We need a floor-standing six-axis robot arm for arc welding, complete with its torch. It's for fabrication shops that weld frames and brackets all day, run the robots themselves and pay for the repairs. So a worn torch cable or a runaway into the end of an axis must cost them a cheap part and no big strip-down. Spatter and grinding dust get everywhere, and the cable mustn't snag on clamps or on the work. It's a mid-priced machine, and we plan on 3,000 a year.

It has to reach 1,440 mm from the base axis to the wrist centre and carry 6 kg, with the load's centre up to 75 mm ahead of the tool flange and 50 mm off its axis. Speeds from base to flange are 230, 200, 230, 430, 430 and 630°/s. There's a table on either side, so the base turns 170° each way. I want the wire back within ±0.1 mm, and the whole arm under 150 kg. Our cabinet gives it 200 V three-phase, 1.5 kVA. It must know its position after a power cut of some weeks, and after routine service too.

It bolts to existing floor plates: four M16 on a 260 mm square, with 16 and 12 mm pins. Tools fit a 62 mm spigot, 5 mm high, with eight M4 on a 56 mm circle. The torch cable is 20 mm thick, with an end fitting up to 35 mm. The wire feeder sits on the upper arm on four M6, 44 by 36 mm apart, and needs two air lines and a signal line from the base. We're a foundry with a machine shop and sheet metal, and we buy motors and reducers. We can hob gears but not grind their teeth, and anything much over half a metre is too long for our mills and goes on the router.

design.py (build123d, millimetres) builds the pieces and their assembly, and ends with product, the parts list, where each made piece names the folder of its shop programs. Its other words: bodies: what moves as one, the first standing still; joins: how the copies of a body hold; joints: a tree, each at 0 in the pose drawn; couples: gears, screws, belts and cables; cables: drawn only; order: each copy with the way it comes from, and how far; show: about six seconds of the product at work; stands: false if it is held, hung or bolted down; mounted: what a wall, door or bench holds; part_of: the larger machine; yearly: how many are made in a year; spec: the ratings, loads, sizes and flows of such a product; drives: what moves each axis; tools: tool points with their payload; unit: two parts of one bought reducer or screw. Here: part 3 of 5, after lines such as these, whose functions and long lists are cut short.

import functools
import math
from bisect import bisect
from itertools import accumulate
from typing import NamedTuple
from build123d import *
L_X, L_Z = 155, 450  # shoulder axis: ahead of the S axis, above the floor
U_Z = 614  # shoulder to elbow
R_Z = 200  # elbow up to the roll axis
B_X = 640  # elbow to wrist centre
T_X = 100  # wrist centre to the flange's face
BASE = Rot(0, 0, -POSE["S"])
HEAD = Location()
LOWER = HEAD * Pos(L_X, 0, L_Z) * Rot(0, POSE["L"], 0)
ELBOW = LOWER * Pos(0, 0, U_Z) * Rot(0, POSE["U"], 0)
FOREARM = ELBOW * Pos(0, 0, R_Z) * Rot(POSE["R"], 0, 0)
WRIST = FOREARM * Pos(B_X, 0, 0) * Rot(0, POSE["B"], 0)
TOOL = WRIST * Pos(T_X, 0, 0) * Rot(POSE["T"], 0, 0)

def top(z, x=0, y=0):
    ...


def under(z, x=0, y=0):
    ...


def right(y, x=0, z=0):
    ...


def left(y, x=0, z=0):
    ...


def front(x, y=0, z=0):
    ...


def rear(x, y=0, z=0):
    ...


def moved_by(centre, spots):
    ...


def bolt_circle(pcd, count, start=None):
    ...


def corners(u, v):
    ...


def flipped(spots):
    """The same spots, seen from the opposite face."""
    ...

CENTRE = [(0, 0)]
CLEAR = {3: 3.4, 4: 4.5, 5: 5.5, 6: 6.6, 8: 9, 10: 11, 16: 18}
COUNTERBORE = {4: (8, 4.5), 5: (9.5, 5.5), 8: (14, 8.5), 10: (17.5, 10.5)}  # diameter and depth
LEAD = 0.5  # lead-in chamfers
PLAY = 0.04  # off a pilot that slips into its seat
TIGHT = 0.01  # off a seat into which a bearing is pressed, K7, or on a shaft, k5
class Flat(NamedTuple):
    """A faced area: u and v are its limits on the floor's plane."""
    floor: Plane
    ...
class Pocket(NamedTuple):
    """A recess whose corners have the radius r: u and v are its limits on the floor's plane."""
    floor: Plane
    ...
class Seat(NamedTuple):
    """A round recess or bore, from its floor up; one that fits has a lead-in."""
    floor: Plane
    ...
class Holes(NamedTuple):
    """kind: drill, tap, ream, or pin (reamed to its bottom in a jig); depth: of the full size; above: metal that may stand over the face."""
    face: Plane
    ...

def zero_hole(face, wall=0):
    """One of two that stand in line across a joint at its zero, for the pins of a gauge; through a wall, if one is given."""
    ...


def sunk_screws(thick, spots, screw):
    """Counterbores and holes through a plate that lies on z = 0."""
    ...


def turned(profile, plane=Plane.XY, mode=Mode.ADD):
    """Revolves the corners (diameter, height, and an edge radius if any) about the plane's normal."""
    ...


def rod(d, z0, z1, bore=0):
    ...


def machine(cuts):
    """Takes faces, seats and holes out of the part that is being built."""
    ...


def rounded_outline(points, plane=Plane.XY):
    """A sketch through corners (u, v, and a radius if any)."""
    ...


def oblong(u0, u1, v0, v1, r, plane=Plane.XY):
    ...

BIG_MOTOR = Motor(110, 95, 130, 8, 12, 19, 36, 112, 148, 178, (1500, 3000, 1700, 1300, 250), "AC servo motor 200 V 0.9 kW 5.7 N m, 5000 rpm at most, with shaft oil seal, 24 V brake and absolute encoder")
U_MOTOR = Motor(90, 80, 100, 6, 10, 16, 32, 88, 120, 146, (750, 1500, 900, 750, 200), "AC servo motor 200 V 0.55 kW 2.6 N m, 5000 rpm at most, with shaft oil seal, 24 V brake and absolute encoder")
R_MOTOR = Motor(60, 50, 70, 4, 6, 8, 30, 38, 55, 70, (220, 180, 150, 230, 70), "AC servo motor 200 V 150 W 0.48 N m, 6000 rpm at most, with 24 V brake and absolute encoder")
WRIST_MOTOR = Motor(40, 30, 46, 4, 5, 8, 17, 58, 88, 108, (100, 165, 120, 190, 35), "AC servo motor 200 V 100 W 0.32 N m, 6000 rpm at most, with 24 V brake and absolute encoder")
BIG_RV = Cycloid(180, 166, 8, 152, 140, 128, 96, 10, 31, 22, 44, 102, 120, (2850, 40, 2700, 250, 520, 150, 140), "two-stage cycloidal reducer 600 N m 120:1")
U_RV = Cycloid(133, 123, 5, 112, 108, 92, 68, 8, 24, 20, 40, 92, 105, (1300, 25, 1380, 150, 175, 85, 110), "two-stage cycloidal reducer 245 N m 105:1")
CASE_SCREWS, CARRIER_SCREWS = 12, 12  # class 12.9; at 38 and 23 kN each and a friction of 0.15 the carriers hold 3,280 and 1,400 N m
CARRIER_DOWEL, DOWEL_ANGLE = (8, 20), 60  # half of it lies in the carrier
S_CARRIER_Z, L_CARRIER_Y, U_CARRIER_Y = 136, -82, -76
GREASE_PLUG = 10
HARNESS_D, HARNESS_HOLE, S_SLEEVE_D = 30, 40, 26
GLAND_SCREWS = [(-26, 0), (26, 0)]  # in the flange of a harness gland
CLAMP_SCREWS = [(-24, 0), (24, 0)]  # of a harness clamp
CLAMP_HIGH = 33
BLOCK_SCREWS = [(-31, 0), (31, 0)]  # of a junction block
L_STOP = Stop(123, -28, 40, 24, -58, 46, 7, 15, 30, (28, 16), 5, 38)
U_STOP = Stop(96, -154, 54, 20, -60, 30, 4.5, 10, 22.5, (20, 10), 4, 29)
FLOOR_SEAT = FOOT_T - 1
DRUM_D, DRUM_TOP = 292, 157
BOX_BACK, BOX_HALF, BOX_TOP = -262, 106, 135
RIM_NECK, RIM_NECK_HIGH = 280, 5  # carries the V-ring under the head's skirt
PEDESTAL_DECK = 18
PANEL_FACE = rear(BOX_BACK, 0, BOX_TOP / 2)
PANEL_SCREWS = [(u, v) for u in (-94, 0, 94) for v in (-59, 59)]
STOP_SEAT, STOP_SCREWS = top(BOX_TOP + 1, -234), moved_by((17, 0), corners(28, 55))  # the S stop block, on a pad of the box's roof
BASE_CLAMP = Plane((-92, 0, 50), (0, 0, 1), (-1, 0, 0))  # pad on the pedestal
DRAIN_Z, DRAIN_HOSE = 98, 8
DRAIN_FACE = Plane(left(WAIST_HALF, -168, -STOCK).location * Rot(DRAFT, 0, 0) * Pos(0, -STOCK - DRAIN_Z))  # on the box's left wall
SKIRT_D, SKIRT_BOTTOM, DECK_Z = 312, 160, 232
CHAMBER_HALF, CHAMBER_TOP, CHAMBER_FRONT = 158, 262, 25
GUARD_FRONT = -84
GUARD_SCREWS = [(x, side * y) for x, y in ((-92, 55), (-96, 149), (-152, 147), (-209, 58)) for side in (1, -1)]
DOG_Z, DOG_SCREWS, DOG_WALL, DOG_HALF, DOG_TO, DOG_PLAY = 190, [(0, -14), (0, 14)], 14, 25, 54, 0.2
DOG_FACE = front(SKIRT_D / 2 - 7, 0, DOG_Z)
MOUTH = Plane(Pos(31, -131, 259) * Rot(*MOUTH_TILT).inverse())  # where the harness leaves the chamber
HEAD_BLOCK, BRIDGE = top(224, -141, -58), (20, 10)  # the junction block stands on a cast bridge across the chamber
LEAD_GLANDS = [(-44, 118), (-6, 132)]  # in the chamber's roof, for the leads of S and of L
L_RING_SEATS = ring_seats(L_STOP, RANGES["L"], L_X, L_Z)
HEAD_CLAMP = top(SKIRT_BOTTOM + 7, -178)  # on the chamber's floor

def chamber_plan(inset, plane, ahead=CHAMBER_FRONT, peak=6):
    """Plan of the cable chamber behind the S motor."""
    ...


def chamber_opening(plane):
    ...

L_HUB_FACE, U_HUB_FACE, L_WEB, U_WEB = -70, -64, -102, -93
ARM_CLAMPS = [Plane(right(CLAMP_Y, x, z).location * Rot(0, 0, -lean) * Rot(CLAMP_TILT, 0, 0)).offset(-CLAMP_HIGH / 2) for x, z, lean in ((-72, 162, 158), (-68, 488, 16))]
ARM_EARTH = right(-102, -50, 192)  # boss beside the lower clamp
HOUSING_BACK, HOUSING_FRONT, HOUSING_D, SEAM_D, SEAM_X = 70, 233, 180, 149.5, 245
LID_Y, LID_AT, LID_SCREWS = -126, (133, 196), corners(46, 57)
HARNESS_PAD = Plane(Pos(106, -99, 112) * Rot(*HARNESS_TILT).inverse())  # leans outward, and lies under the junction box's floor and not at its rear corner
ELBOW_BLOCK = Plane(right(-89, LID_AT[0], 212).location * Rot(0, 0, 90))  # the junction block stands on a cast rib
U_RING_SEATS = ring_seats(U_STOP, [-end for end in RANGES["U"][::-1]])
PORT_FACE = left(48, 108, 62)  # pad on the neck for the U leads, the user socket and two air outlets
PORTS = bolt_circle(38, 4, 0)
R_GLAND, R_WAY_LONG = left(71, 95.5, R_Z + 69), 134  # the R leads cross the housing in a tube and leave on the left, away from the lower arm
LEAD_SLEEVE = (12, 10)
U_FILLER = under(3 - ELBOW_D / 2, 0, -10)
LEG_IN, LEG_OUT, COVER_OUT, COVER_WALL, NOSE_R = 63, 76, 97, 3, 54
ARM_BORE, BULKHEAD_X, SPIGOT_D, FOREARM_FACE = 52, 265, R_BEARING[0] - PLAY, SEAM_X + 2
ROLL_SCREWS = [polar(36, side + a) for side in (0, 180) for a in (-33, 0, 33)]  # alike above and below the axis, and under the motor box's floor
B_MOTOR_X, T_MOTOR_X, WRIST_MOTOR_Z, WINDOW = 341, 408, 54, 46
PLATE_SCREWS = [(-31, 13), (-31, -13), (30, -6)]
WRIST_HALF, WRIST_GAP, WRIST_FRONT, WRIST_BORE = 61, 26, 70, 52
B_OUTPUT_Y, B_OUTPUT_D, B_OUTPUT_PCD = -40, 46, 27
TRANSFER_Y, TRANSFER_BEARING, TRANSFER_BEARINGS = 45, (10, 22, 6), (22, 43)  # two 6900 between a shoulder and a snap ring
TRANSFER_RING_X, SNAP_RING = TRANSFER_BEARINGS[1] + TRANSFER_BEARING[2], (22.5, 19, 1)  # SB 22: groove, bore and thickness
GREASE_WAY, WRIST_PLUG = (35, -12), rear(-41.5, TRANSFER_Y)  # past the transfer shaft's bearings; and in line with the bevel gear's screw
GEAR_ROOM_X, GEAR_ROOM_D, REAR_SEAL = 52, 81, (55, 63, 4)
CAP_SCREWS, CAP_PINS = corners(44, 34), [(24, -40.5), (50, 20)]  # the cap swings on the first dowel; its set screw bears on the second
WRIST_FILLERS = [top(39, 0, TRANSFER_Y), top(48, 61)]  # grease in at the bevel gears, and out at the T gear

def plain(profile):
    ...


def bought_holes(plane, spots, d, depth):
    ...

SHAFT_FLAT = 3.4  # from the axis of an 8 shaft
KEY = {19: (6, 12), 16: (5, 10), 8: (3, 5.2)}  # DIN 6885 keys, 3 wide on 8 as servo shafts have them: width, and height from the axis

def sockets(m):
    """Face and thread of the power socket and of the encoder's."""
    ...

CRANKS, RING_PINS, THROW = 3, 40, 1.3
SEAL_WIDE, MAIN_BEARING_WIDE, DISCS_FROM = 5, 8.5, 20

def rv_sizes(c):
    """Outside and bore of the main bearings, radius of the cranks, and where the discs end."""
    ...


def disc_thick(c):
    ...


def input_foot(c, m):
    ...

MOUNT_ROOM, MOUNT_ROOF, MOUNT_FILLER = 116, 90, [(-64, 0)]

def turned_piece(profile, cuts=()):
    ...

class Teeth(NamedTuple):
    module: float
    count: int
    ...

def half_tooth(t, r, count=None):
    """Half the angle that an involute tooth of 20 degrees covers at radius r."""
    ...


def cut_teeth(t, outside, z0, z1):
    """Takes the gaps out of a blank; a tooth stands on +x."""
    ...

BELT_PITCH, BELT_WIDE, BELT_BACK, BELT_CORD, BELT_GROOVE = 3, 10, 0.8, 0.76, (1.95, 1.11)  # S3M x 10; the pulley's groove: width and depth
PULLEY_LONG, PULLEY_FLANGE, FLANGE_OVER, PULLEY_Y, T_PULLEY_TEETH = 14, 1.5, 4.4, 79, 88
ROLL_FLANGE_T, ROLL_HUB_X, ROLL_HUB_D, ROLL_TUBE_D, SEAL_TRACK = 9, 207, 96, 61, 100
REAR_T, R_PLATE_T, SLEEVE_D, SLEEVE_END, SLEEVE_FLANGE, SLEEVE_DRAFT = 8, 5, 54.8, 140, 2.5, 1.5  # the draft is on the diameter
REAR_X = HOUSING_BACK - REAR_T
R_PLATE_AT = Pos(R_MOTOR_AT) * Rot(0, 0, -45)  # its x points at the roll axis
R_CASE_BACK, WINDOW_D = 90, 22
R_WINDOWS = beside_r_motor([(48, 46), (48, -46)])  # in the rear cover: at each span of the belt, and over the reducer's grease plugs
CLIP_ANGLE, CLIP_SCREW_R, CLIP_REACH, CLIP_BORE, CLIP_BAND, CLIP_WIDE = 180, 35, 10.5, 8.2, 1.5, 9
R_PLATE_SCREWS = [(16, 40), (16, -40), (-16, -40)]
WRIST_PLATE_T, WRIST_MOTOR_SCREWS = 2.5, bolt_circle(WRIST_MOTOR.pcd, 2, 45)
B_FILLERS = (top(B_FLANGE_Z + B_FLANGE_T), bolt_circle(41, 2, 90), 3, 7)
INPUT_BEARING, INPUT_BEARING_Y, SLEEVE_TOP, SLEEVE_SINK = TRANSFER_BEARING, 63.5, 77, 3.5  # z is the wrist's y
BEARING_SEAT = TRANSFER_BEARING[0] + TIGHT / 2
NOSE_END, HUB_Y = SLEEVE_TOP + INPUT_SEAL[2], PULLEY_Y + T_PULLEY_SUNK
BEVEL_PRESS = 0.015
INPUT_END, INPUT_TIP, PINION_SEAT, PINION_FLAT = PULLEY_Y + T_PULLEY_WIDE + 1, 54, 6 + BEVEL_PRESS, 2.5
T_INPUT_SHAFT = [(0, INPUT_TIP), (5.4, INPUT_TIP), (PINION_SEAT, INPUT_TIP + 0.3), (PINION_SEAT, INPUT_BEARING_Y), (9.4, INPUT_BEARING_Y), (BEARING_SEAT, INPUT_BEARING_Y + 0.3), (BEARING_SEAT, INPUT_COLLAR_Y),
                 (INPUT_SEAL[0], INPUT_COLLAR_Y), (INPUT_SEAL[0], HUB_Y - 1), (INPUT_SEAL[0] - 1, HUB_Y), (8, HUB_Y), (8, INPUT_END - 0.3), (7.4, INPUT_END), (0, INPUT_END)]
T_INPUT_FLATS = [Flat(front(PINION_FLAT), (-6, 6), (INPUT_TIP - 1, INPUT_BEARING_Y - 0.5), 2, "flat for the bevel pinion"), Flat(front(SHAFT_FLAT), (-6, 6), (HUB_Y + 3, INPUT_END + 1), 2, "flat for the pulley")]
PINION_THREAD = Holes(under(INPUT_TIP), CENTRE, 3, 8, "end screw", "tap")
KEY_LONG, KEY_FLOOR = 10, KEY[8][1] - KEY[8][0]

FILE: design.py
T_KEYWAY = Pocket(right(-KEY_FLOOR, 0, HUB_Y + 0.5 + KEY_LONG / 2), (-KEY[8][0] / 2, KEY[8][0] / 2), (-KEY_LONG / 2, KEY_LONG / 2), KEY[8][0] / 2, 4 - KEY_FLOOR, "keyway")


def make_t_input_shaft():
    return turned_piece(T_INPUT_SHAFT, [*T_INPUT_FLATS, T_KEYWAY, PINION_THREAD])


def make_key():
    """DIN 6885 A."""
    with BuildPart() as key:
        extrude(oblong(*T_KEYWAY.u, *T_KEYWAY.v, T_KEYWAY.r), KEY[8][0])
    return key.part


BEVEL_PINION, BEVEL_GEAR, BEVEL_FACE, BEVEL_HUB = Teeth(1, 16), Teeth(1, 24), 4.5, 13.5
PINION_WASHER, GEAR_WASHER = (3.2, 9, 1.5), (4.3, 12, 2.5)  # thick, since they bridge the gears' bores under the end screws
SHIM_T = 0.3  # DIN 988 behind each bevel gear: 0.1 to 0.5, chosen from the measured mounting distances, for 0.02 of play


def bevel_toe(t, mate):
    """From the cones' apex to the gear's small face."""
    return (mate.pitch_d / 2 + 1.25 * t.module * math.sin(math.atan2(t.count, mate.count))) * (1 - 2 * BEVEL_FACE / math.hypot(t.pitch_d, mate.pitch_d))


def bevel_gear(t, mate, bore, flat, back, phase):
    """Straight bevel gear: the apex at the origin, its hub toward +z. The flat in its bore lies on the shaft's."""
    cone, r = math.atan2(t.count, mate.count), t.pitch_d / 2
    virtual, depth = r / math.cos(cone), mate.pitch_d / 2
    small = 1 - BEVEL_FACE / math.hypot(r, depth)

    def place(rise, side=0):
        return Vector(r + rise * math.cos(cone), side, depth - rise * math.sin(cone))

    flank = [(rho * math.cos(a) - virtual, rho * math.sin(a)) for rho in (virtual + k * t.module for k in (-1.4, -0.6, -0.3, 0, 0.25, 0.5, 0.75, 1)) for a in [half_tooth(t, rho, 2 * virtual / t.module)]]
    outline = [place(*p) for p in flank] + [place(*p) for p in flipped(flank)[::-1]]
    root, heel = place(-1.25 * t.module), place(-2.4 * t.module)
    with BuildPart() as gear:
        turned([(bore, root.Z * small), (2 * root.X * small, root.Z * small), (2 * root.X, root.Z), (2 * heel.X, heel.Z), (min(BEVEL_HUB, 2 * heel.X), heel.Z + 0.2), (min(BEVEL_HUB, 2 * heel.X), back), (bore, back)])
        with BuildSketch(top(root.Z * small)):
            Circle(bore / 2 + 0.1)
            split(bisect_by=Plane.YZ.offset(flat))
        extrude(amount=back - 0.6 - root.Z * small)
        tooth = Solid.make_loft([Wire.make_polygon([p * f for p in outline]) for f in (small * 1.01, 0.995)])
        with Locations(*[Rot(0, 0, (k + phase) * 360 / t.count) for k in range(t.count)]):
            add(tooth)
    return gear.part


def make_bevel_pinion():
    return bevel_gear(BEVEL_PINION, BEVEL_GEAR, 6, PINION_FLAT, INPUT_BEARING_Y - SHIM_T - TRANSFER_Y, 0.5)


def make_bevel_gear():
    return bevel_gear(BEVEL_GEAR, BEVEL_PINION, 8, SHAFT_FLAT, TRANSFER_BEARINGS[0] - SHIM_T, 0)


T_PINION, T_GEAR = Teeth(1, 12, 0.4, 0.02), Teeth(1, 78, -0.4, 0.02)
TRANSFER_TIP, PINION_END, GEAR_SEAT = 7.5, 68, 8 + BEVEL_PRESS  # z is the wrist's x
PINION_D, T_GEAR_D = (t.module * (t.count + 2 + 2 * t.shift) for t in (T_PINION, T_GEAR))
PINION_FROM, PINION_COLLAR = TRANSFER_RING_X, 6  # the hob runs on through the collar
TRANSFER_SHAFT = [(0, TRANSFER_TIP), (7.4, TRANSFER_TIP), (GEAR_SEAT, TRANSFER_TIP + 0.3), (GEAR_SEAT, TRANSFER_BEARINGS[0]), (9.4, TRANSFER_BEARINGS[0]), (BEARING_SEAT, TRANSFER_BEARINGS[0] + 0.3), (BEARING_SEAT, TRANSFER_RING_X), (13, PINION_FROM), (13, PINION_FROM + PINION_COLLAR - 1),
                  (PINION_D, PINION_FROM + PINION_COLLAR), (PINION_D, PINION_END - LEAD), (PINION_D - 1, PINION_END), (0, PINION_END)]
TRANSFER_FLAT = Flat(front(SHAFT_FLAT), (-6, 6), (TRANSFER_TIP - 1, TRANSFER_BEARINGS[0] - 0.5), 2, "flat for the bevel gear")
GEAR_THREAD = Holes(under(TRANSFER_TIP), CENTRE, 4, 9, "end screw", "tap")


def make_transfer_shaft():
    with BuildPart() as shaft:
        turned(TRANSFER_SHAFT)
        machine([TRANSFER_FLAT, GEAR_THREAD])
        cut_teeth(T_PINION, PINION_D, PINION_FROM, PINION_END)
    return shaft.part


BEARING_SPACER = rod(TRANSFER_BEARING[1] - TIGHT - PLAY, 0, TRANSFER_BEARINGS[1] - TRANSFER_BEARINGS[0] - TRANSFER_BEARING[2], 18)


def make_bearing_spacer():
    return turned_piece(BEARING_SPACER)


def make_snap_ring():
    outside, bore, thick = SNAP_RING
    with BuildPart() as ring:
        turned(rod(outside, 0, thick, bore))
        with Locations((-outside / 2, 0, 0)):
            Box(6, 3, 4, mode=Mode.SUBTRACT)
    return ring.part


T_BEARING, T_SEAL, CAP_T, CAP_SINK = (70, 86, 8), (75, 85, 5), 18, 4.5  # crossed-roller bearing 7008
T_GEAR_X, T_GEAR_WIDE, T_GEAR_PCD, FLANGE_FROM = 58, 9, 61, WRIST_FRONT - 2.5
GEAR_FLOOR = FLANGE_FROM - 0.3  # clear of the flange: the gear's screws clamp the bearing's inner ring
FLANGE_BORE, FLANGE_SPIGOT, FLANGE_STEP, FLANGE_PCD = 50, 62, 5, 56
FLANGE_SCREWS, FLANGE_PIN = bolt_circle(FLANGE_PCD, 8), [(0, FLANGE_PCD / 2)]
BUSH_SEAT, BUSH_COLLAR, BUSH_FROM = 52.2, (55.5, GEAR_FLOOR - 1.5), 43.6  # the collar: its recess and where that begins
GEAR_PILOT, PILOT_CORNER = T_BEARING[0] - 0.03, 0.3  # 0.04 tight on the flange's ground seat
T_GEAR_BLANK = [(BUSH_SEAT, 45), (REAR_SEAL[0] - 1, 45), (REAR_SEAL[0], 46.5), (REAR_SEAL[0], T_GEAR_X), (T_GEAR_D, T_GEAR_X), (T_GEAR_D, T_GEAR_X + T_GEAR_WIDE), (74, T_GEAR_X + T_GEAR_WIDE), (74, WRIST_FRONT),
                (T_BEARING[0] + 0.6, WRIST_FRONT), (GEAR_PILOT, WRIST_FRONT - 0.3), (GEAR_PILOT, GEAR_FLOOR + PILOT_CORNER), (GEAR_PILOT - 2 * PILOT_CORNER, GEAR_FLOOR), (BUSH_COLLAR[0], GEAR_FLOOR), BUSH_COLLAR, (BUSH_SEAT, BUSH_COLLAR[1])]
T_GEAR_HOLES = [Holes(top(GEAR_FLOOR), bolt_circle(T_GEAR_PCD, 6), CLEAR[3], GEAR_FLOOR - T_GEAR_X, "screws", through=True)]


def make_t_gear():
    with BuildPart() as gear:
        turned(T_GEAR_BLANK)
        machine(T_GEAR_HOLES)
        cut_teeth(T_GEAR, T_GEAR_D, T_GEAR_X, T_GEAR_X + T_GEAR_WIDE)
    return gear.part


CABLE_BUSH = [(FLANGE_BORE + 1.2, BUSH_FROM), (BUSH_SEAT - 0.4, BUSH_FROM), (BUSH_SEAT - 0.15, BUSH_FROM + LEAD), (BUSH_SEAT - 0.15, BUSH_COLLAR[1]), (BUSH_COLLAR[0] - 0.3, BUSH_COLLAR[1]), (BUSH_COLLAR[0] - 0.3, FLANGE_FROM - 0.15),
              (FLANGE_BORE, FLANGE_FROM - 0.15), (FLANGE_BORE, BUSH_FROM + 2)]


def make_cable_bush():
    """Keeps the torch cable off the T gear's edge when the wrist bends."""
    return turned_piece(CABLE_BUSH)


FLANGE_SEAT = T_BEARING[0] + TIGHT
TOOL_FLANGE = [(FLANGE_BORE, FLANGE_FROM), (T_BEARING[0] - 0.6, FLANGE_FROM), (FLANGE_SEAT, FLANGE_FROM + 0.3), (FLANGE_SEAT, WRIST_FRONT + T_BEARING[2]), (T_SEAL[0], WRIST_FRONT + T_BEARING[2]), (T_SEAL[0], T_X - FLANGE_STEP - 1),
               (T_SEAL[0] - 1, T_X - FLANGE_STEP), (FLANGE_SPIGOT, T_X - FLANGE_STEP), (FLANGE_SPIGOT, T_X - 0.3), (FLANGE_SPIGOT - 0.6, T_X), (FLANGE_BORE, T_X)]
TOOL_FLANGE_HOLES = [Holes(top(T_X), FLANGE_SCREWS, 4, 8, "tool screws", "tap"), Holes(top(T_X), FLANGE_PIN, 4, 6, "tool dowel", "ream"), Holes(under(FLANGE_FROM), bolt_circle(T_GEAR_PCD, 6), 3, 7.5, "gear screws", "tap")]


FLANGE_ZERO = zero_hole(left(T_SEAL[0] / 2, 0, T_X - FLANGE_STEP - 3.5))


def make_tool_flange():
    return turned_piece(TOOL_FLANGE, [*TOOL_FLANGE_HOLES, FLANGE_ZERO])


CAP_WIDE, CAP_HIGH, CAP_R, LUG_FOOT, LUG_TIP, LUG_TOP = 120, 99, 28, 18, 10, 59
CAP_GAP = 0.1  # it bears on the T bearing; liquid gasket fills this
CAP_CUTS = [
    Seat(under(CAP_T + 1), 81, CAP_T + 1, "way for the flange"),
    Seat(under(T_BEARING[2]), T_BEARING[1], T_BEARING[2] - CAP_GAP, "T bearing seat", True),
    Holes(under(CAP_GAP), flipped(CAP_PINS[:1]), 4, 6, "pivot dowel", "ream"),
    Holes(under(CAP_GAP), flipped(CAP_PINS[1:]), 5, 6, "room round the second dowel"),
    Holes(under(CAP_GAP), CAP_SCREWS, CLEAR[4], CAP_T, "screws", through=True),
    Seat(top(CAP_T - T_SEAL[2] - LEAD), T_SEAL[1], T_SEAL[2] + LEAD, "seal seat", True),
    Seat(top(CAP_T - CAP_SINK), 8, CAP_SINK, "counterbores", spots=CAP_SCREWS),
]
# The set screw swings the cap, and the T gear with it, toward the pinion until the teeth have 0.01 of play at their tightest spot (0.03 at the loosest); the cap's four screws then hold it
CAP_SETTER = front(CAP_WIDE / 2, CAP_PINS[1][1], 2.8)
CAP_HOLES = [Holes(CAP_SETTER, CENTRE, 3, CAP_WIDE / 2 - CAP_PINS[1][0] - 1, "set screw", "tap", True), zero_hole(left(LUG_TOP, 0, CAP_T / 2))]


def cap_outline():
    """With the lug by which the T axis is zeroed."""
    half = [(CAP_WIDE / 2, -CAP_HIGH / 2, CAP_R), (CAP_WIDE / 2, CAP_HIGH / 2, CAP_R), (LUG_FOOT / 2, CAP_HIGH / 2, 9), (LUG_TIP / 2, LUG_TOP, 3)]
    return rounded_outline(half + [(-u, v, r) for u, v, r in half[::-1]])


def make_wrist_cap():
    with BuildPart() as cap:
        with BuildSketch(top(CAP_GAP)):
            add(cap_outline())
        extrude(amount=CAP_T - CAP_GAP)
        machine(CAP_CUTS + CAP_HOLES)
    return cap.part


# ---------------------------------------------------------------- torch: z runs out from the flange's face
INSULATOR_T, INSULATOR_SINK, TORCH_D, TORCH_SCREWS, SENSOR_FLANGE = 16, 9, 76, bolt_circle(64, 4, 65), 6
TORCH_END, NECK_FROM, NECK_D, TORCH_PIN = 155, 122, 16, [(-32, 0)]
SHANK_D, SHANK_FLAT, SHANK_KEY = 22, 8.6, (5, 13.5, 15)  # the key: width, height from the axis, length
JACKET_BORE, CONDUCTOR, CONDUCTOR_SPIGOT, NECK_COLLAR = 14, (12.4, 7.4), 16, 3
CORE_D, CORE_BORE, CORE_LINER_D, SENSOR_BACK = 17, 10, 20, INSULATOR_T - 5
NECK_STRAIGHT, NECK_BEND, NECK_R, NECK_END = 67, 37, 120, 86
NECK_LOCKS = [(0, 132), (0, 146)]
NOZZLE_D, NOZZLE_BORE, NOZZLE_LONG, NOZZLE_THREAD, SLEEVE_LONG = 20, 16, 59, 16, 63
HOLDER_THREAD, HOLDER_PITCH, HOLDER_SUNK, HOLDER_COLLAR, BUSH_FLANGE, TIP_HOLDER_LONG, TIP_LONG = 10, 1, 12, (14, 3), 2, 40, 22  # the thread is at both ends

NOZZLE_FROM = HOLDER_COLLAR[1] + BUSH_FLANGE  # from the end of the neck
INSULATOR = [(FLANGE_SPIGOT + 1, -4), (TORCH_D, -4), (TORCH_D, INSULATOR_T), (41, INSULATOR_T), (40, INSULATOR_T - LEAD), (40, 0), (FLANGE_SPIGOT + 0.06, 0), (FLANGE_SPIGOT + 0.06, -3.5)]
INSULATOR_CUTS = [
    Seat(top(INSULATOR_T - INSULATOR_SINK), 8, INSULATOR_SINK, "counterbores", spots=FLANGE_SCREWS[::2]),
    Holes(top(INSULATOR_T - INSULATOR_SINK), FLANGE_SCREWS[::2], CLEAR[4], INSULATOR_T - INSULATOR_SINK, "flange screws", through=True),
    Holes(top(INSULATOR_T), TORCH_SCREWS, 5, 11.5, "torch screws", "tap"),
    Holes(under(0), flipped(FLANGE_PIN), 4, 5, "dowel", "ream"),
    Holes(top(INSULATOR_T), TORCH_PIN, 4, 5, "torch dowel", "ream"),
]


def make_torch_insulator():
    return turned_piece(INSULATOR, INSULATOR_CUTS)


def make_shock_sensor():
    """Torch mount with its shock sensor and boot; the torch cable plugs into its back."""
    with BuildPart() as sensor:
        turned([(CORE_LINER_D, SENSOR_BACK), (39.9, SENSOR_BACK), (39.9, INSULATOR_T), (TORCH_D, INSULATOR_T), (TORCH_D, 44), (TORCH_D - 4, 46), (TORCH_D - 4, 50), (TORCH_D, 52), (TORCH_D - 2, 72, 3), (58, 75), (58, 86), (54, 89), (57, 93),
                (55, 112, 3), (38, 119), (36, TORCH_END - 2), (32, TORCH_END), (SHANK_D + 1, TORCH_END), (SHANK_D + 0.03, TORCH_END - LEAD), (SHANK_D + 0.03, NECK_FROM), (CORE_LINER_D, NECK_FROM)])
        bought_holes(top(NECK_FROM), TORCH_SCREWS, 10, NECK_FROM - INSULATOR_T - SENSOR_FLANGE)
        bought_holes(top(INSULATOR_T + SENSOR_FLANGE), TORCH_SCREWS, CLEAR[5], SENSOR_FLANGE)
        bought_holes(front(20), NECK_LOCKS, 5, 14)
        bought_holes(under(INSULATOR_T), flipped(TORCH_PIN), 4, 5.5)
        with Locations((0, 0, TORCH_END)):
            Box(SHANK_KEY[0] + 0.02, SHANK_KEY[1] + 0.2, SHANK_KEY[2] + 1, align=(Align.CENTER, Align.MIN, Align.MAX), mode=Mode.SUBTRACT)
    return sensor.part


def make_sensor_liner():
    """Keeps the welding current off the mount's body."""
    return plain([(CORE_D, SENSOR_BACK), (CORE_LINER_D, SENSOR_BACK), (CORE_LINER_D, NECK_FROM), (CONDUCTOR[0] + 0.1, NECK_FROM), (CONDUCTOR[0] + 0.1, NECK_FROM - 2), (CORE_D, NECK_FROM - 2)])


def make_sensor_core():
    """Leads current and gas from the torch cable to the neck's spigot, which its contact band grips."""
    floor = NECK_FROM - CONDUCTOR_SPIGOT - 0.2
    return plain([(CORE_BORE, SENSOR_BACK), (CORE_D, SENSOR_BACK), (CORE_D, NECK_FROM - 2), (CONDUCTOR[0], NECK_FROM - 2), (CONDUCTOR[0], floor), (CORE_BORE, floor)])


NECK_TIP = Pos(0, -NECK_R, NECK_STRAIGHT) * Rot(NECK_BEND, 0, 0) * Pos(0, NECK_R, NECK_END)


def neck_tube(outside, bore, start=0, short=0):
    with BuildPart() as tube:
        with BuildLine(Plane.YZ):
            Line((0, start), (0, NECK_STRAIGHT))
            bend = JernArc((0, NECK_STRAIGHT), (0, 1), NECK_R, NECK_BEND)
            PolarLine(bend @ 1, NECK_END - short, 90 + NECK_BEND)
        with BuildSketch(top(start)):
            Circle(outside / 2)
            Circle(bore / 2, mode=Mode.SUBTRACT)
        sweep()
    return tube.part


def make_torch_neck():
    """The neck's jacket, which carries no current. The key on its shank clocks it, and the mount's set screws bear on the flat."""
    long, (wide, high, key_long) = TORCH_END - NECK_FROM, SHANK_KEY
    with BuildPart() as neck:
        add(neck_tube(NECK_D, JACKET_BORE, short=NECK_COLLAR))
        turned([(JACKET_BORE, 0), (SHANK_D - 1, 0), (SHANK_D, LEAD), (SHANK_D, long), (JACKET_BORE, long)])
        extrude(oblong(-wide / 2, wide / 2, long - key_long, long - 1, wide / 2, right(NECK_D / 2)), NECK_D / 2 - high)
        machine([Flat(front(SHANK_FLAT), (-SHANK_D, SHANK_D), (5, long - 4), 4, "flat for the set screws")])
    return neck.part


def make_neck_insulation():
    with BuildPart() as insulation:
        add(neck_tube(JACKET_BORE - 0.06, CONDUCTOR[0] + 0.06))
        turned(rod(NECK_D, -NECK_COLLAR, 0, CONDUCTOR[0] + 0.5), Plane(NECK_TIP))
    return insulation.part


def make_neck_conductor():
    with BuildPart() as conductor:
        add(neck_tube(*CONDUCTOR, start=-CONDUCTOR_SPIGOT))
        bought_holes(Plane(NECK_TIP), CENTRE, HOLDER_THREAD, HOLDER_SUNK + 2)
    return conductor.part


SLEEVE_LIP = HOLDER_COLLAR[1] - 0.2  # lies between the end of the neck and the nozzle's bush
NOZZLE_SLEEVE = [(NECK_D + 1, -SLEEVE_LONG), (NOZZLE_D - 1, -SLEEVE_LONG), (NOZZLE_D, LEAD - SLEEVE_LONG), (NOZZLE_D, SLEEVE_LIP), (HOLDER_COLLAR[0] + 0.5, SLEEVE_LIP), (HOLDER_COLLAR[0] + 0.5, 0), (NECK_D + 0.2, 0), (NECK_D + 0.2, LEAD - SLEEVE_LONG)]
NOZZLE = [(NOZZLE_BORE, 0), (NOZZLE_D, 0), (NOZZLE_D, NOZZLE_LONG - 8), (NOZZLE_D - 2, NOZZLE_LONG), (NOZZLE_BORE, NOZZLE_LONG)]  # M16 x 1.5 at its back


def make_nozzle_sleeve():
    return turned_piece(NOZZLE_SLEEVE)


def make_gas_nozzle():
    return turned_piece(NOZZLE)


def make_nozzle_bush():
    """Screws on the tip holder and carries the nozzle, which it insulates."""
    end = NOZZLE_FROM + NOZZLE_THREAD
    return plain([(HOLDER_THREAD, HOLDER_COLLAR[1]), (NOZZLE_D, HOLDER_COLLAR[1]), (NOZZLE_D, NOZZLE_FROM), (NOZZLE_BORE, NOZZLE_FROM), (NOZZLE_BORE, end), (HOLDER_THREAD, end)])


def make_tip_holder():
    with BuildPart() as holder:
        turned(rod(HOLDER_THREAD, -HOLDER_SUNK, NOZZLE_FROM + NOZZLE_THREAD, 6))
        turned(rod(HOLDER_COLLAR[0], 0, HOLDER_COLLAR[1], 6))
        turned(rod(8.8, 0, TIP_HOLDER_LONG, 6))
        with Locations((0, 0, NOZZLE_FROM + NOZZLE_THREAD + 4)):  # gas holes
            Cylinder(1.5, 14, rotation=(90, 0, 0), mode=Mode.SUBTRACT)
    return holder.part


def make_contact_tip():
    return plain([(1.3, -7), (6, -7), (6, 0), (8, 0), (8, TIP_LONG - 6), (4, TIP_LONG), (1.3, TIP_LONG)])


# ---------------------------------------------------------------- plates, gaskets and fittings
PANEL_T, GUARD_T, LID_T = 4, 4, 4
GASKET_T, GASKET_GAP = 1.5, 1.2  # as cut, and as squeezed
PANEL_SIZE, PANEL_OPENING = (2 * BOX_HALF - 2, 133, 5), (174, 104, 12)  # width, height, corner radius
LID_SIZE, LID_OPENING = (118, 144, 24), (98, 122, 44)
PANEL_SOCKETS, SOCKET_WINDOW, SOCKET_SCREWS = [(-68, 0), (-28, 0)], (26, 58), [(0, -36), (0, 36)]
PANEL_PORTS, EARTH_AT = [(20, 38), (46, 38), (72, 38)], (-1, 38)
HATCH_AT, HATCH_SIZE, HATCH_WINDOW, HATCH_SCREWS = (44, -16), (84, 72, 6), (64, 56, 14), corners(36, 30)  # it carries the battery; the board's sockets face its window
BOARD_SIZE, BOARD_R, BOARD_SCREWS, BOARD_T, SPACER_LONG = (74, 54), 3, corners(33, 23), 1.6, 45
MODULE, BLOCK_WIDE, BLOCK_HIGH = 14.7, 52, 34  # modular harness connectors, mated
HEAD_MODULES, ELBOW_MODULES = 8, 5
GUARD_EARTH, LID_EARTH = (-165, 70), (12, -44)
SHIELD_AT, SHIELD_SCREWS = (-111, 120), [(-15, -11), (-15, 11)]
SHIELD_T, SHIELD_R, SHIELD_WIDE, SHIELD_FOOT, SHIELD_LONG, SHIELD_RISE = 2.5, 2.5, 40, 24, 74, 45


def plate(outline, thick, *holes):
    """A flat piece; holes: pairs of spots and a diameter."""
    with BuildPart() as part:
        with BuildSketch():
            add(outline)
            for spots, d in holes:
                with Locations(spots):
                    Circle(d / 2, mode=Mode.SUBTRACT)
        extrude(amount=thick)
    return part.part


PANEL_TAPS = [([spot for centre in PANEL_SOCKETS for spot in moved_by(centre, SOCKET_SCREWS)] + moved_by(HATCH_AT, HATCH_SCREWS), 4), (PANEL_PORTS, 16), ([EARTH_AT], 5), (moved_by(HATCH_AT, BOARD_SCREWS), 3)]
HATCH_TAPS = [(CLAMP_SCREWS, 4)]
GUARD_TAPS = [([GUARD_EARTH, *moved_by(SHIELD_AT, SHIELD_SCREWS)], 4)]
LID_TAPS = [([LID_EARTH], 4)]


def make_connector_panel():
    with BuildSketch() as outline:
        RectangleRounded(*PANEL_SIZE)
        with Locations(PANEL_SOCKETS):
            RectangleRounded(*SOCKET_WINDOW, 3, mode=Mode.SUBTRACT)
        with Locations(HATCH_AT):
            RectangleRounded(*HATCH_WINDOW, mode=Mode.SUBTRACT)
    return plate(outline.sketch, PANEL_T, (PANEL_SCREWS, CLEAR[5]), *PANEL_TAPS)


def gasket(size, opening, screws, screw):
    with BuildSketch() as outline:
        RectangleRounded(*size)
        RectangleRounded(*opening, mode=Mode.SUBTRACT)
    return plate(outline.sketch, GASKET_T, (screws, CLEAR[screw]))


def make_panel_gasket():
    return gasket(PANEL_SIZE, PANEL_OPENING, PANEL_SCREWS, 5)


def make_battery_hatch():
    return plate(RectangleRounded(*HATCH_SIZE), PANEL_T, (HATCH_SCREWS, CLEAR[4]), *HATCH_TAPS)


def make_hatch_gasket():
    return gasket(HATCH_SIZE, HATCH_WINDOW, HATCH_SCREWS, 4)


def guard_outline():
    return chamber_plan(1, Plane.XY, GUARD_FRONT - 1, 0)


def make_cable_guard():
    return plate(guard_outline(), GUARD_T, (GUARD_SCREWS, CLEAR[5]), *GUARD_TAPS)


def make_guard_gasket():
    with BuildSketch() as outline:
        add(guard_outline())
        add(chamber_opening(Plane.XY), mode=Mode.SUBTRACT)
    return plate(outline.sketch, GASKET_T, (GUARD_SCREWS, CLEAR[5]))


def shield_outline(back, ahead, plane=Plane.XY):
    """Its free ends are rounded."""
    half = SHIELD_WIDE / 2
    return rounded_outline([(u, v, 5) if u else (u, v) for u, v in ((-back, -half), (ahead, -half), (ahead, half), (-back, half))], plane)


def make_lead_shield():
    """Rises from the guard, behind the glands of the S and L leads."""
    bend = Axis((0, 0, SHIELD_T + SHIELD_R), (0, -1, 0))
    with BuildPart() as shield:
        extrude(shield_outline(SHIELD_FOOT, 0), SHIELD_T)
        revolve(shield.faces().sort_by(Axis.X)[-1], bend, SHIELD_RISE)
        extrude(shield_outline(0, SHIELD_LONG, Plane(Pos(bend.position) * Rot(0, -SHIELD_RISE, 0) * Pos(-bend.position))), SHIELD_T)
        bought_holes(top(SHIELD_T), SHIELD_SCREWS, CLEAR[4], SHIELD_T)
    return shield.part


def make_junction_lid():
    return plate(RectangleRounded(*LID_SIZE), LID_T, (LID_SCREWS, CLEAR[4]), *LID_TAPS)


def make_lid_gasket():
    return gasket(LID_SIZE, LID_OPENING, LID_SCREWS, 4)


def make_backup_board():
    """Feeds the six encoders from the battery while the cabinet is off."""
    return plate(RectangleRounded(*BOARD_SIZE, BOARD_R), BOARD_T, (BOARD_SCREWS, 3.2))


CLAMP_T, CLAMP_R, CLAMP_WIDE, CLAMP_LONG, CLAMP_ROOM = 1.2, 1.2, 12, 58, 33
PAD_D, PAD_LONG = CLAMP_ROOM + 0.8, 14  # rubber wound round the harness, which the clamp squeezes


@functools.cache
def make_harness_clamp():
    """A hat of sheet over the harness or the battery."""
    side, roof, foot = (CLAMP_ROOM + CLAMP_T) / 2, CLAMP_HIGH + CLAMP_T / 2, CLAMP_T / 2
    with BuildPart() as clamp:
        with BuildSketch(Plane.XZ):
            with BuildLine():
                FilletPolyline((-CLAMP_LONG / 2, foot), (-side, foot), (-side, roof), (side, roof), (side, foot), (CLAMP_LONG / 2, foot), radius=CLAMP_R + CLAMP_T / 2)
            trace(line_width=CLAMP_T)
        extrude(amount=CLAMP_WIDE / 2, both=True)
        bought_holes(top(CLAMP_T), CLAMP_SCREWS, CLEAR[4], CLAMP_T)
    return clamp.part


@functools.cache
def harness_pad(harness):
    return plain(rod(PAD_D, -PAD_LONG / 2, PAD_LONG / 2, harness))


# The S stop: the dog bends the block's tongue, which is of soft steel and is renewed after a blow. At full speed and reach S brings 500 J, with payload and rotor,
# and a runaway motor adds 315 J: 28 degrees of bend at 1,700 N m. So the dog meets 20 to 33 kN, with 150 MPa in its neck and 120 MPa in the walls of its pocket
DOG_T, DOG_TIP, DOG_FROM, DOG_NECK = 20, 15, BOX_TOP + 3 - DOG_Z, DRUM_TOP - DOG_Z
DOG_CUTS = sunk_screws(DOG_T, DOG_SCREWS, 8)


def dog_outline():
    half = [(DOG_TIP, DOG_FROM, 3), (DOG_TIP, DOG_NECK, 3), (DOG_HALF - DOG_PLAY, DOG_NECK + 2, 3), (DOG_HALF - DOG_PLAY, DOG_TO - DOG_PLAY, 9)]
    return rounded_outline(half + [(-u, v, r) for u, v, r in half[::-1]])


def make_stop_dog():
    with BuildPart() as dog:
        extrude(dog_outline(), DOG_T)
        machine(DOG_CUTS)
    return dog.part


STOP_T, STOP_BAR, TONGUE_LONG, TONGUE_ROOT, TONGUE_TIP, STOP_LEG, STOP_LEG_Y = 20, 28, 84, 31, 14, 58, (42, 68)
STOP_CUTS = sunk_screws(STOP_T, STOP_SCREWS, 10)


def stop_outline():
    """A bar with the tongue in its middle and a leg at each end."""
    inner, outer = STOP_LEG_Y
    half = [(TONGUE_LONG, TONGUE_TIP / 2, 2), (0, TONGUE_ROOT / 2, 6), (0, inner, 6), (STOP_LEG, inner, 4), (STOP_LEG, outer, 4), (-STOP_BAR, outer, 4)]
    return rounded_outline(half + [(u, -v, r) for u, v, r in half[::-1]])


def make_stop_block():
    with BuildPart() as block:
        extrude(stop_outline(), STOP_T)
        machine(STOP_CUTS)
    return block.part


def ring_outline(stop):
    """A ring with a flat nose, and a back that bears on the lug."""
    back, nose = stop.flats
    with BuildSketch() as outline:
        add(rounded_outline([(-stop.back, -back / 2, 1), (stop.d / 2, -nose / 2, 1), (stop.d / 2, nose / 2, 1), (-stop.back, back / 2, 1)]))
        Circle(stop.d / 2 - 0.1)
        Circle(stop.d / 2 - stop.wall - 0.1, mode=Mode.SUBTRACT)
    return outline.sketch


def stop_ring(stop):
    with BuildPart() as ring:
        extrude(ring_outline(stop), stop.thick)
        machine(sunk_screws(stop.thick, stop.screw_at, stop.screw))
    return ring.part


@functools.cache
def make_l_stop_ring():
    return stop_ring(L_STOP)


@functools.cache
def make_u_stop_ring():
    return stop_ring(U_STOP)


def make_v_ring():
    """Stretched onto the drum's neck; its lip presses on the underside of the head's skirt."""
    bore, outside, foot = RIM_NECK - 0.4, RIM_NECK + 13, DRUM_TOP - RIM_NECK_HIGH
    return plain([(bore, foot), (outside, foot), (outside, foot + 1.5), (bore + 3.5, foot + 4), (outside, SKIRT_BOTTOM - 0.3), (outside - 0.6, SKIRT_BOTTOM + 0.4), (bore, DRUM_TOP)])


SOCKET_FLANGE, SOCKET_BACK = 4, 20


@functools.cache
def make_panel_socket():
    """Rectangular multi-pole socket for a cable from the cabinet."""
    with BuildPart() as socket:
        extrude(oblong(-18, 18, -42, 42, 4), SOCKET_FLANGE)
        extrude(oblong(-16, 16, -31, 31, 4), 26)
        extrude(oblong(-12.5, 12.5, -28.5, 28.5, 3), -SOCKET_BACK)
        extrude(oblong(-13, 13, -28, 28, 2, top(26)), -12, mode=Mode.SUBTRACT)
        bought_holes(top(SOCKET_FLANGE), SOCKET_SCREWS, CLEAR[4], SOCKET_FLANGE)
    return socket.part


FITTING_THREAD, FITTING_FLOOR = 9, 4  # a tube or cable is pushed in as far as the floor


def fitting(hexagon, profile):
    """Screws into an M16 x 1.5 port."""
    with BuildPart() as part:
        with BuildSketch():
            RegularPolygon(hexagon / 2, 6, major_radius=False)
            Circle(profile[0][0] / 2, mode=Mode.SUBTRACT)
        extrude(amount=5)
        turned([*profile, (16, 0), (16, -FITTING_THREAD), (profile[0][0], -FITTING_THREAD)])
    return part.part


@functools.cache
def make_air_port():
    """Rc 3/8, plugged."""
    return fitting(21, [(6.2, FITTING_FLOOR), (4, FITTING_FLOOR), (4, 9), (0, 9), (0, 14), (16.7, 14), (16.7, 17), (20.5, 17), (20.5, 0)])


def make_drain_port():
    """Plugged; the S reducer's old grease comes out here."""
    return fitting(21, [(DRAIN_HOSE + 0.2, FITTING_FLOOR), (6, FITTING_FLOOR), (6, 9), (0, 9), (0, 16), (12, 16), (12, 12), (17, 12), (17, 0)])


ELBOW_BODY, ELBOW_REACH = 15, 22


def make_drain_elbow():
    """Swivel elbow: its stem screws up into the pedestal's deck, and the hose is pushed in from -x."""
    drop = S_CARRIER_Z - PEDESTAL_DECK - DRAIN_Z
    with BuildPart() as elbow:
        with BuildSketch():
            RegularPolygon(7, 6, major_radius=False)
        extrude(amount=-6)
        turned([(0, 8), (GREASE_PLUG, 8), (GREASE_PLUG, -6), (ELBOW_BODY, -6), (ELBOW_BODY, -drop - ELBOW_BODY / 2, 3), (0, -drop - ELBOW_BODY / 2)])
        turned(rod(ELBOW_BODY - 1, 0, ELBOW_REACH), rear(0, 0, -drop))
        bought_holes(top(8), CENTRE, 6, drop + 11.5)
        bought_holes(rear(-ELBOW_REACH, 0, -drop), CENTRE, 5, ELBOW_REACH)
        bought_holes(rear(-ELBOW_REACH, 0, -drop), CENTRE, DRAIN_HOSE + 0.2, 12)
    return elbow.part


@functools.cache
def make_user_socket():
    return fitting(21, [(6.2, FITTING_FLOOR), (0, FITTING_FLOOR), (0, 20), (18, 20), (20, 19), (20, 9), (17, 9), (17, 0)])


GLAND_HIGH, MAIN_LEADS, U_LEADS, R_LEADS = 20, (8, 5), (6, 4), (5, 4)  # the diameters of a motor's power and encoder leads


def gland_holes(leads):
    return [(0, leads[1] / 2 + 0.3), (0, -leads[0] / 2 - 0.3)]


@functools.cache
def lead_gland(thread, leads):
    """Its insert has a hole for each lead, and closes on both."""
    with BuildPart() as gland:
        with BuildSketch():
            RegularPolygon((thread + 3) / 2, 6, major_radius=False)
        extrude(amount=5)
        turned([(0, GLAND_HIGH), (thread - 1, GLAND_HIGH), (thread + 2.5, GLAND_HIGH - 3), (thread + 2.5, 7), (thread, 7), (thread, -FITTING_THREAD), (0, -FITTING_THREAD)])
        for spot, d in zip(gland_holes(leads), leads):
            bought_holes(top(GLAND_HIGH), [spot], d, GLAND_HIGH + FITTING_THREAD)
    return gland.part


GLAND_FLANGE, GLAND_DEEP = 5, 20


@functools.cache
def make_harness_gland():
    """Split, with a sealing flange: its rubber lining grips the harness, and its mouth is flared."""
    with BuildPart() as gland:
        extrude(oblong(-31, 31, -23, 23, 14), GLAND_FLANGE)
        turned([(0, 0), (HARNESS_HOLE - 0.4, 0), (HARNESS_HOLE - 0.4, 1 - GLAND_DEEP), (HARNESS_HOLE - 2.4, -GLAND_DEEP), (0, -GLAND_DEEP)])
        turned([(0, -GLAND_DEEP), (HARNESS_D, -GLAND_DEEP), (HARNESS_D, 0, 8), (HARNESS_D + 6, GLAND_FLANGE), (0, GLAND_FLANGE)], mode=Mode.SUBTRACT)
        bought_holes(top(GLAND_FLANGE), GLAND_SCREWS, CLEAR[4], GLAND_FLANGE)
    return gland.part


def make_lead_tube():
    """Keeps the R leads off the belt and the reducer."""
    (outside, bore), z0, z1 = LEAD_SLEEVE, -R_WAY_LONG, -FITTING_THREAD - 1
    return plain([(outside, z0), (outside, z1), (bore, z1, 0.9), (bore, z0, 0.9)])


TERMINAL_T, TERMINAL_LONG, BARREL_D = 0.8, 15, 4.4
TOOTHED_WASHER = (4.3, 8, 1.2)  # DIN 6798 A, as squeezed; its teeth aren't drawn


@functools.cache
def ring_terminal(screw):
    with BuildPart() as terminal:
        with BuildSketch():
            Circle(screw)
            Rectangle(TERMINAL_LONG, 3, align=(Align.MAX, Align.CENTER))
            Circle(screw / 2 + 0.15, mode=Mode.SUBTRACT)
        extrude(amount=TERMINAL_T)
        turned(rod(BARREL_D, 8, TERMINAL_LONG), rear(0, 0, BARREL_D / 2 + 0.2))
    return terminal.part


def block_long(modules):
    return round(modules * MODULE + 6.5)


def junction_block(modules):
    """Its modules stand in a row along y."""
    with BuildPart() as block:
        extrude(oblong(-BLOCK_WIDE / 2, BLOCK_WIDE / 2, -block_long(modules) / 2, block_long(modules) / 2, 2), BLOCK_HIGH)
        with Locations(top(BLOCK_HIGH)):
            with GridLocations(0, MODULE, 1, modules - 1):
                Box(BLOCK_WIDE - 8, 0.6, 1, mode=Mode.SUBTRACT)
        extrude(oblong(-36, 36, -6, 6, 3), 4)
        bought_holes(top(4), BLOCK_SCREWS, CLEAR[4], 4)
    return block.part


BATTERY_LONG = 52


def make_battery_pack():
    """Its case has a waist for the clamp."""
    with BuildPart() as pack:
        extrude(oblong(0.2 - CLAMP_ROOM / 2, CLAMP_ROOM / 2 - 0.2, 0, CLAMP_HIGH, 7, right(0)), BATTERY_LONG / 2, both=True)
        for end in (-BATTERY_LONG / 2, BATTERY_LONG / 2):
            extrude(oblong(-19, 19, 0, CLAMP_HIGH, 7, right(end)), math.copysign(BATTERY_LONG / 2 - CLAMP_WIDE / 2 - 0.3, end))
    return pack.part


@functools.cache
def make_board_spacer():
    with BuildPart() as spacer:
        with BuildSketch():
            RegularPolygon(2.75, 6, major_radius=False)
        extrude(amount=SPACER_LONG)
        turned(rod(3, -PANEL_T, 0))
        bought_holes(top(SPACER_LONG), CENTRE, 3, 7)
    return spacer.part


# ---------------------------------------------------------------- places
def on(frame, plane):
    return frame * plane.location


def each(place, spots=CENTRE, z=0):
    return [place * Pos(u, v, z) for u, v in spots]


DOWN, FACING = Rot(180, 0, 0), Rot(0, 180, 0)
S_DRIVE, S_CARRIER = on(HEAD, top(S_CARRIER_Z)), on(BASE, top(S_CARRIER_Z))
L_DRIVE, L_CARRIER = on(HEAD, left(L_CARRIER_Y, L_X, L_Z)) * Rot(0, 0, 90), on(LOWER, left(L_CARRIER_Y))
U_DRIVE, U_CARRIER = on(ELBOW, left(U_CARRIER_Y)) * Rot(0, 0, -90), on(LOWER, left(U_CARRIER_Y, 0, U_Z))
BIG_DRIVES, BIG_CARRIERS = [S_DRIVE, L_DRIVE], [S_CARRIER, L_CARRIER]
ROLL, ROLLING = on(ELBOW, front(0, 0, R_Z)), on(FOREARM, front(0))
REAR = on(ELBOW, rear(HOUSING_BACK, 0, R_Z))
B_UNIT, B_OUTPUT = on(FOREARM, right(B_OUTPUT_Y, B_X)), on(WRIST, right(B_OUTPUT_Y))
T_INPUT, T_AXIS, TORCH = on(WRIST, left(0)), on(WRIST, front(0)), on(TOOL, front(0))
T_OUTPUT = TORCH * Pos(0, 0, -T_X)
TRANSFER = on(WRIST, front(0, TRANSFER_Y)) * Rot(0, 0, 180 / T_PINION.count)
NECK_AT = TORCH * Pos(0, 0, NECK_FROM)
TIP_AT = NECK_AT * NECK_TIP
MOTOR_AT = dict(S=S_DRIVE * Pos(0, 0, BIG_RV.motor_at) * FACING, L=L_DRIVE * Pos(0, 0, BIG_RV.motor_at) * FACING, U=U_DRIVE * Pos(0, 0, U_RV.motor_at) * FACING,
                R=ROLL * Pos(0, 0, REAR_X - R_PLATE_T) * R_PLATE_AT,
                B=on(FOREARM, right(-LEG_OUT, B_MOTOR_X, WRIST_MOTOR_Z)), T=on(FOREARM, left(LEG_OUT, T_MOTOR_X, WRIST_MOTOR_Z)))
MOTOR = dict(S=BIG_MOTOR, L=BIG_MOTOR, U=U_MOTOR, R=R_MOTOR, B=WRIST_MOTOR, T=WRIST_MOTOR)
T_PLATE = on(FOREARM, right(LEG_OUT + WRIST_PLATE_T, T_MOTOR_X, WRIST_MOTOR_Z))
PULLEYS_22 = [MOTOR_AT[axis] * Pos(0, 0, PULLEY_Y - LEG_OUT) for axis in "BT"]
PULLEYS_36 = [MOTOR_AT["R"] * Pos(0, 0, R_MOTOR.shaft_long - PULLEY_LONG), B_UNIT * Pos(0, 0, PULLEY_Y + B_OUTPUT_Y)]
BELT_Y = PULLEY_Y + (PULLEY_LONG - BELT_WIDE) / 2
PANEL = on(BASE, PANEL_FACE) * Pos(0, 0, GASKET_GAP)
PANEL_OUT, PANEL_IN = PANEL * Pos(0, 0, PANEL_T), PANEL * Pos(HATCH_AT) * DOWN
HATCH = PANEL_OUT * Pos(*HATCH_AT, GASKET_GAP)
BOARD, EARTH = PANEL * Pos(*HATCH_AT, -SPACER_LONG - BOARD_T), PANEL * Pos(EARTH_AT) * DOWN
GUARD, LID = on(HEAD, top(CHAMBER_TOP + GASKET_GAP)), on(ELBOW, right(LID_Y - GASKET_GAP, *LID_AT))
SHIELD = GUARD * Pos(*SHIELD_AT, GUARD_T)
BLOCKS = [on(HEAD, HEAD_BLOCK), on(ELBOW, ELBOW_BLOCK)]
CLAMPS = [*[on(LOWER, wedge) for wedge in ARM_CLAMPS], HATCH * DOWN, on(BASE, BASE_CLAMP), on(HEAD, HEAD_CLAMP)]
PADS = [clamp * Pos(0, 0, CLAMP_HIGH / 2) * Rot(-90, 0, 0) for clamp in CLAMPS[:2] + CLAMPS[3:]]
HARNESS_GLANDS = [on(ELBOW, HARNESS_PAD), on(HEAD, MOUTH)]
MAIN_GLANDS, R_LEAD_GLAND = each(HEAD, LEAD_GLANDS, CHAMBER_TOP), on(ELBOW, R_GLAND)
LEAD_CLIP = ROLLING * Rot(0, 0, CLIP_ANGLE) * Pos(CLIP_SCREW_R, 0, ROLL_HUB_X) * DOWN
DOG, STOP = on(HEAD, DOG_FACE), on(BASE, STOP_SEAT)
L_RINGS, U_RINGS = [on(HEAD, seat) for seat in L_RING_SEATS], [on(ELBOW, seat) for seat in U_RING_SEATS]
BONDS = [GUARD * Pos(GUARD_EARTH) * DOWN, on(LOWER, ARM_EARTH) * Rot(0, 0, -60), LID * Pos(LID_EARTH) * DOWN]  # each on a spot that is left bare
BOND_TERMINALS = [bond * Pos(0, 0, TOOTHED_WASHER[2]) for bond in BONDS]
HATCH_WASHERS, SHIELD_WASHERS = each(HATCH, HATCH_SCREWS, PANEL_T), each(SHIELD, SHIELD_SCREWS, SHIELD_T)
PINION_CLAMP, GEAR_CLAMP = on(T_INPUT, under(TRANSFER_Y + bevel_toe(BEVEL_PINION, BEVEL_GEAR))), on(TRANSFER, under(bevel_toe(BEVEL_GEAR, BEVEL_PINION)))
CARRIER_DOWELS = [carrier * Pos(*c.dowel[0], -CARRIER_DOWEL[1] / 2) * Rot(0, 0, DOWEL_ANGLE) for carrier, c in ((S_CARRIER, BIG_RV), (L_CARRIER, BIG_RV), (U_CARRIER, U_RV))]
DRAIN_ELBOW, DRAIN_PORT = S_CARRIER * Pos(0, 0, -PEDESTAL_DECK), on(BASE, DRAIN_FACE)
WINDOW_PLUGS = each(REAR, flipped(R_WINDOWS), REAR_T)
NECK_PORTS, BASE_PORTS = each(on(ELBOW, PORT_FACE), PORTS), each(PANEL_OUT, PANEL_PORTS)
M4_WASHER, M5_WASHER, M6_WASHER, M8_WASHER, M10_WASHER, M16_WASHER = (4.3, 9, 0.8), (5.3, 10, 1), (6.4, 12, 1.6), (8.4, 16, 1.6), (10.5, 20, 2), (17, 30, 3)  # ISO 7089, 300 HV
FLOOR_GRIP = FLOOR_SEAT + M16_WASHER[2]  # the floor bolts are drawn without the end that lies in the floor
PLATE_WASHERS = [*each(MOTOR_AT["R"] * DOWN, flipped(R_PLATE_SCREWS)), *each(MOTOR_AT["B"], PLATE_SCREWS, WRIST_PLATE_T), *each(MOTOR_AT["T"], flipped(PLATE_SCREWS), WRIST_PLATE_T)]
BATTERY_WASHERS = each(CLAMPS[2], CLAMP_SCREWS, CLAMP_T)
ROLL_WASHERS = each(ROLLING, ROLL_SCREWS, BULKHEAD_X)
CARRIER_WASHERS = {axis: each(on(carrier, under(-grip)), bolt_circle(c.carrier_pcd, CARRIER_SCREWS))
                   for axis, carrier, c, grip in (("S", S_CARRIER, BIG_RV, PEDESTAL_DECK), ("L", L_CARRIER, BIG_RV, L_CARRIER_Y - L_WEB), ("U", U_CARRIER, U_RV, U_CARRIER_Y - U_WEB))}


def plug_at(axis, which):
    return on(MOTOR_AT[axis], sockets(MOTOR[axis])[which][0])


def belt_at(motor_x, y):
    return on(FOREARM, right(y, motor_x, WRIST_MOTOR_Z)) * Rot(0, 0, -math.degrees(math.atan2(WRIST_MOTOR_Z, B_X - motor_x)))


def on_washers(places, size):
    return [place * Pos(0, 0, size[2]) for place in places]


def rv_bearings_at(carrier, c):
    return [carrier * Pos(0, 0, z) for z in (DISCS_FROM - MAIN_BEARING_WIDE - 0.03, rv_sizes(c)[3] + 0.03)]


def rv_discs_at(carrier, c):
    return [carrier * Pos(THROW, 0, DISCS_FROM + 0.5), carrier * Pos(-THROW, 0, rv_sizes(c)[3] - 0.5 - disc_thick(c))]


def rv_cranks_at(carrier, c):
    return each(carrier, bolt_circle(2 * rv_sizes(c)[2], CRANKS, 0))


def radial(place, r, z):
    return on(place, front(r, 0, z))


def counterbored(places, thick, spots, screw):
    return [seat for place in places for seat in each(place, spots, thick - COUNTERBORE[screw][1])]


def main_screws(axis, drive, c, bodies, sizes):
    """The screws of one cycloidal drive. bodies: of the pin housing and of the carrier."""
    m = MOTOR[axis]
    return {
        f"{axis} housing": (sizes[0], bodies[0], each(on(drive, under(c.flange_from)), bolt_circle(c.pcd, CASE_SCREWS))),
        f"{axis} motor": (sizes[1], bodies[0], each(on(MOTOR_AT[axis], under(-m.flange)), bolt_circle(m.pcd, 4))),
        f"{axis} input": ("M5x25", f"{axis} rotor", [on(drive, under(input_foot(c, m)))]),
        f"{axis} carrier": (sizes[2], bodies[1], on_washers(CARRIER_WASHERS[axis], M8_WASHER if c is U_RV else M10_WASHER)),
    }


# Each set of screws: its size, the body that it moves with, and its places. All go in with thread locker, which also seals the grease plugs; it isn't drawn
SCREWS = {
    **main_screws("S", S_DRIVE, BIG_RV, ("head", "base"), ("M8x50", "M8x25", "M10x35")),
    **main_screws("L", L_DRIVE, BIG_RV, ("head", "lower arm"), ("M8x50", "M8x25", "M10x35")),
    **main_screws("U", U_DRIVE, U_RV, ("elbow", "lower arm"), ("M5x30", "M6x20", "M8x30")),
    "L drain": ("set M10x10", "lower arm", [on(LOWER, right(L_WEB))]),
    "U drain": ("set M10x10", "lower arm", [on(LOWER, right(U_WEB, 0, U_Z))]),
    "S filler": ("set M6x6", "head", each(S_DRIVE, MOUNT_FILLER, BIG_RV.motor_at)),
    "L filler": ("set M6x6", "head", each(L_DRIVE, MOUNT_FILLER, BIG_RV.motor_at)),
    "U filler": ("set M6x6", "elbow", [on(ELBOW, U_FILLER)]),
    "R fillers": ("set M4x6", "elbow", each(on(ROLL, under(R_CASE_BACK)), flipped(R_WINDOWS))),

    "B fillers": ("set M3x3", "forearm", each(on(B_UNIT, B_FILLERS[0]), B_FILLERS[1])),
    "T filler": ("set M6x6", "wrist", [on(WRIST, WRIST_FILLERS[0])]),
    "T drain": ("M4x6", "wrist", [on(WRIST, WRIST_FILLERS[1])]),  # its head keeps it out of the gear
    "T plug": ("set M10x10", "wrist", [on(WRIST, WRIST_PLUG)]),
    "stop block": ("M10x25", "base", counterbored([STOP], STOP_T, STOP_SCREWS, 10)),
    "L rings": ("M5x20", "head", counterbored(L_RINGS, L_STOP.thick, L_STOP.screw_at, L_STOP.screw)),
    "U rings": ("M4x16", "elbow", counterbored(U_RINGS, U_STOP.thick, U_STOP.screw_at, U_STOP.screw)),
    "base clamp": ("M4x8", "base", each(CLAMPS[3], CLAMP_SCREWS, CLAMP_T)),
    "head clamp": ("M4x8", "head", each(CLAMPS[4], CLAMP_SCREWS, CLAMP_T)),
    "panel": ("M5x12", "base", each(PANEL_OUT, PANEL_SCREWS)),
    "sockets": ("M4x8", "base", [place for socket in each(PANEL_OUT, PANEL_SOCKETS) for place in each(socket, SOCKET_SCREWS, SOCKET_FLANGE)]),
    "earth": ("M5x12", "base", each(EARTH, CENTRE, TERMINAL_T)),
    "battery": ("M4x6", "base", on_washers(BATTERY_WASHERS, M4_WASHER)),
    "hatch": ("M4x10", "base", on_washers(HATCH_WASHERS, TOOTHED_WASHER)),
    "board": ("M3x6", "base", each(BOARD * DOWN, BOARD_SCREWS)),
    "dog": ("M8x25", "head", counterbored([DOG], DOG_T, DOG_SCREWS, 8)),
    "guard": ("M5x12", "head", each(GUARD, GUARD_SCREWS, GUARD_T)),
    "shield": ("M4x8", "head", on_washers(SHIELD_WASHERS, TOOTHED_WASHER)),
    "guard earth": ("M4x6", "head", each(BOND_TERMINALS[0], CENTRE, TERMINAL_T)),
    "arm earth": ("M4x10", "lower arm", each(BOND_TERMINALS[1], CENTRE, TERMINAL_T)),
    "lid earth": ("M4x6", "elbow", each(BOND_TERMINALS[2], CENTRE, TERMINAL_T)),
    "elbow gland": ("M4x12", "elbow", each(HARNESS_GLANDS[0], GLAND_SCREWS, GLAND_FLANGE)),
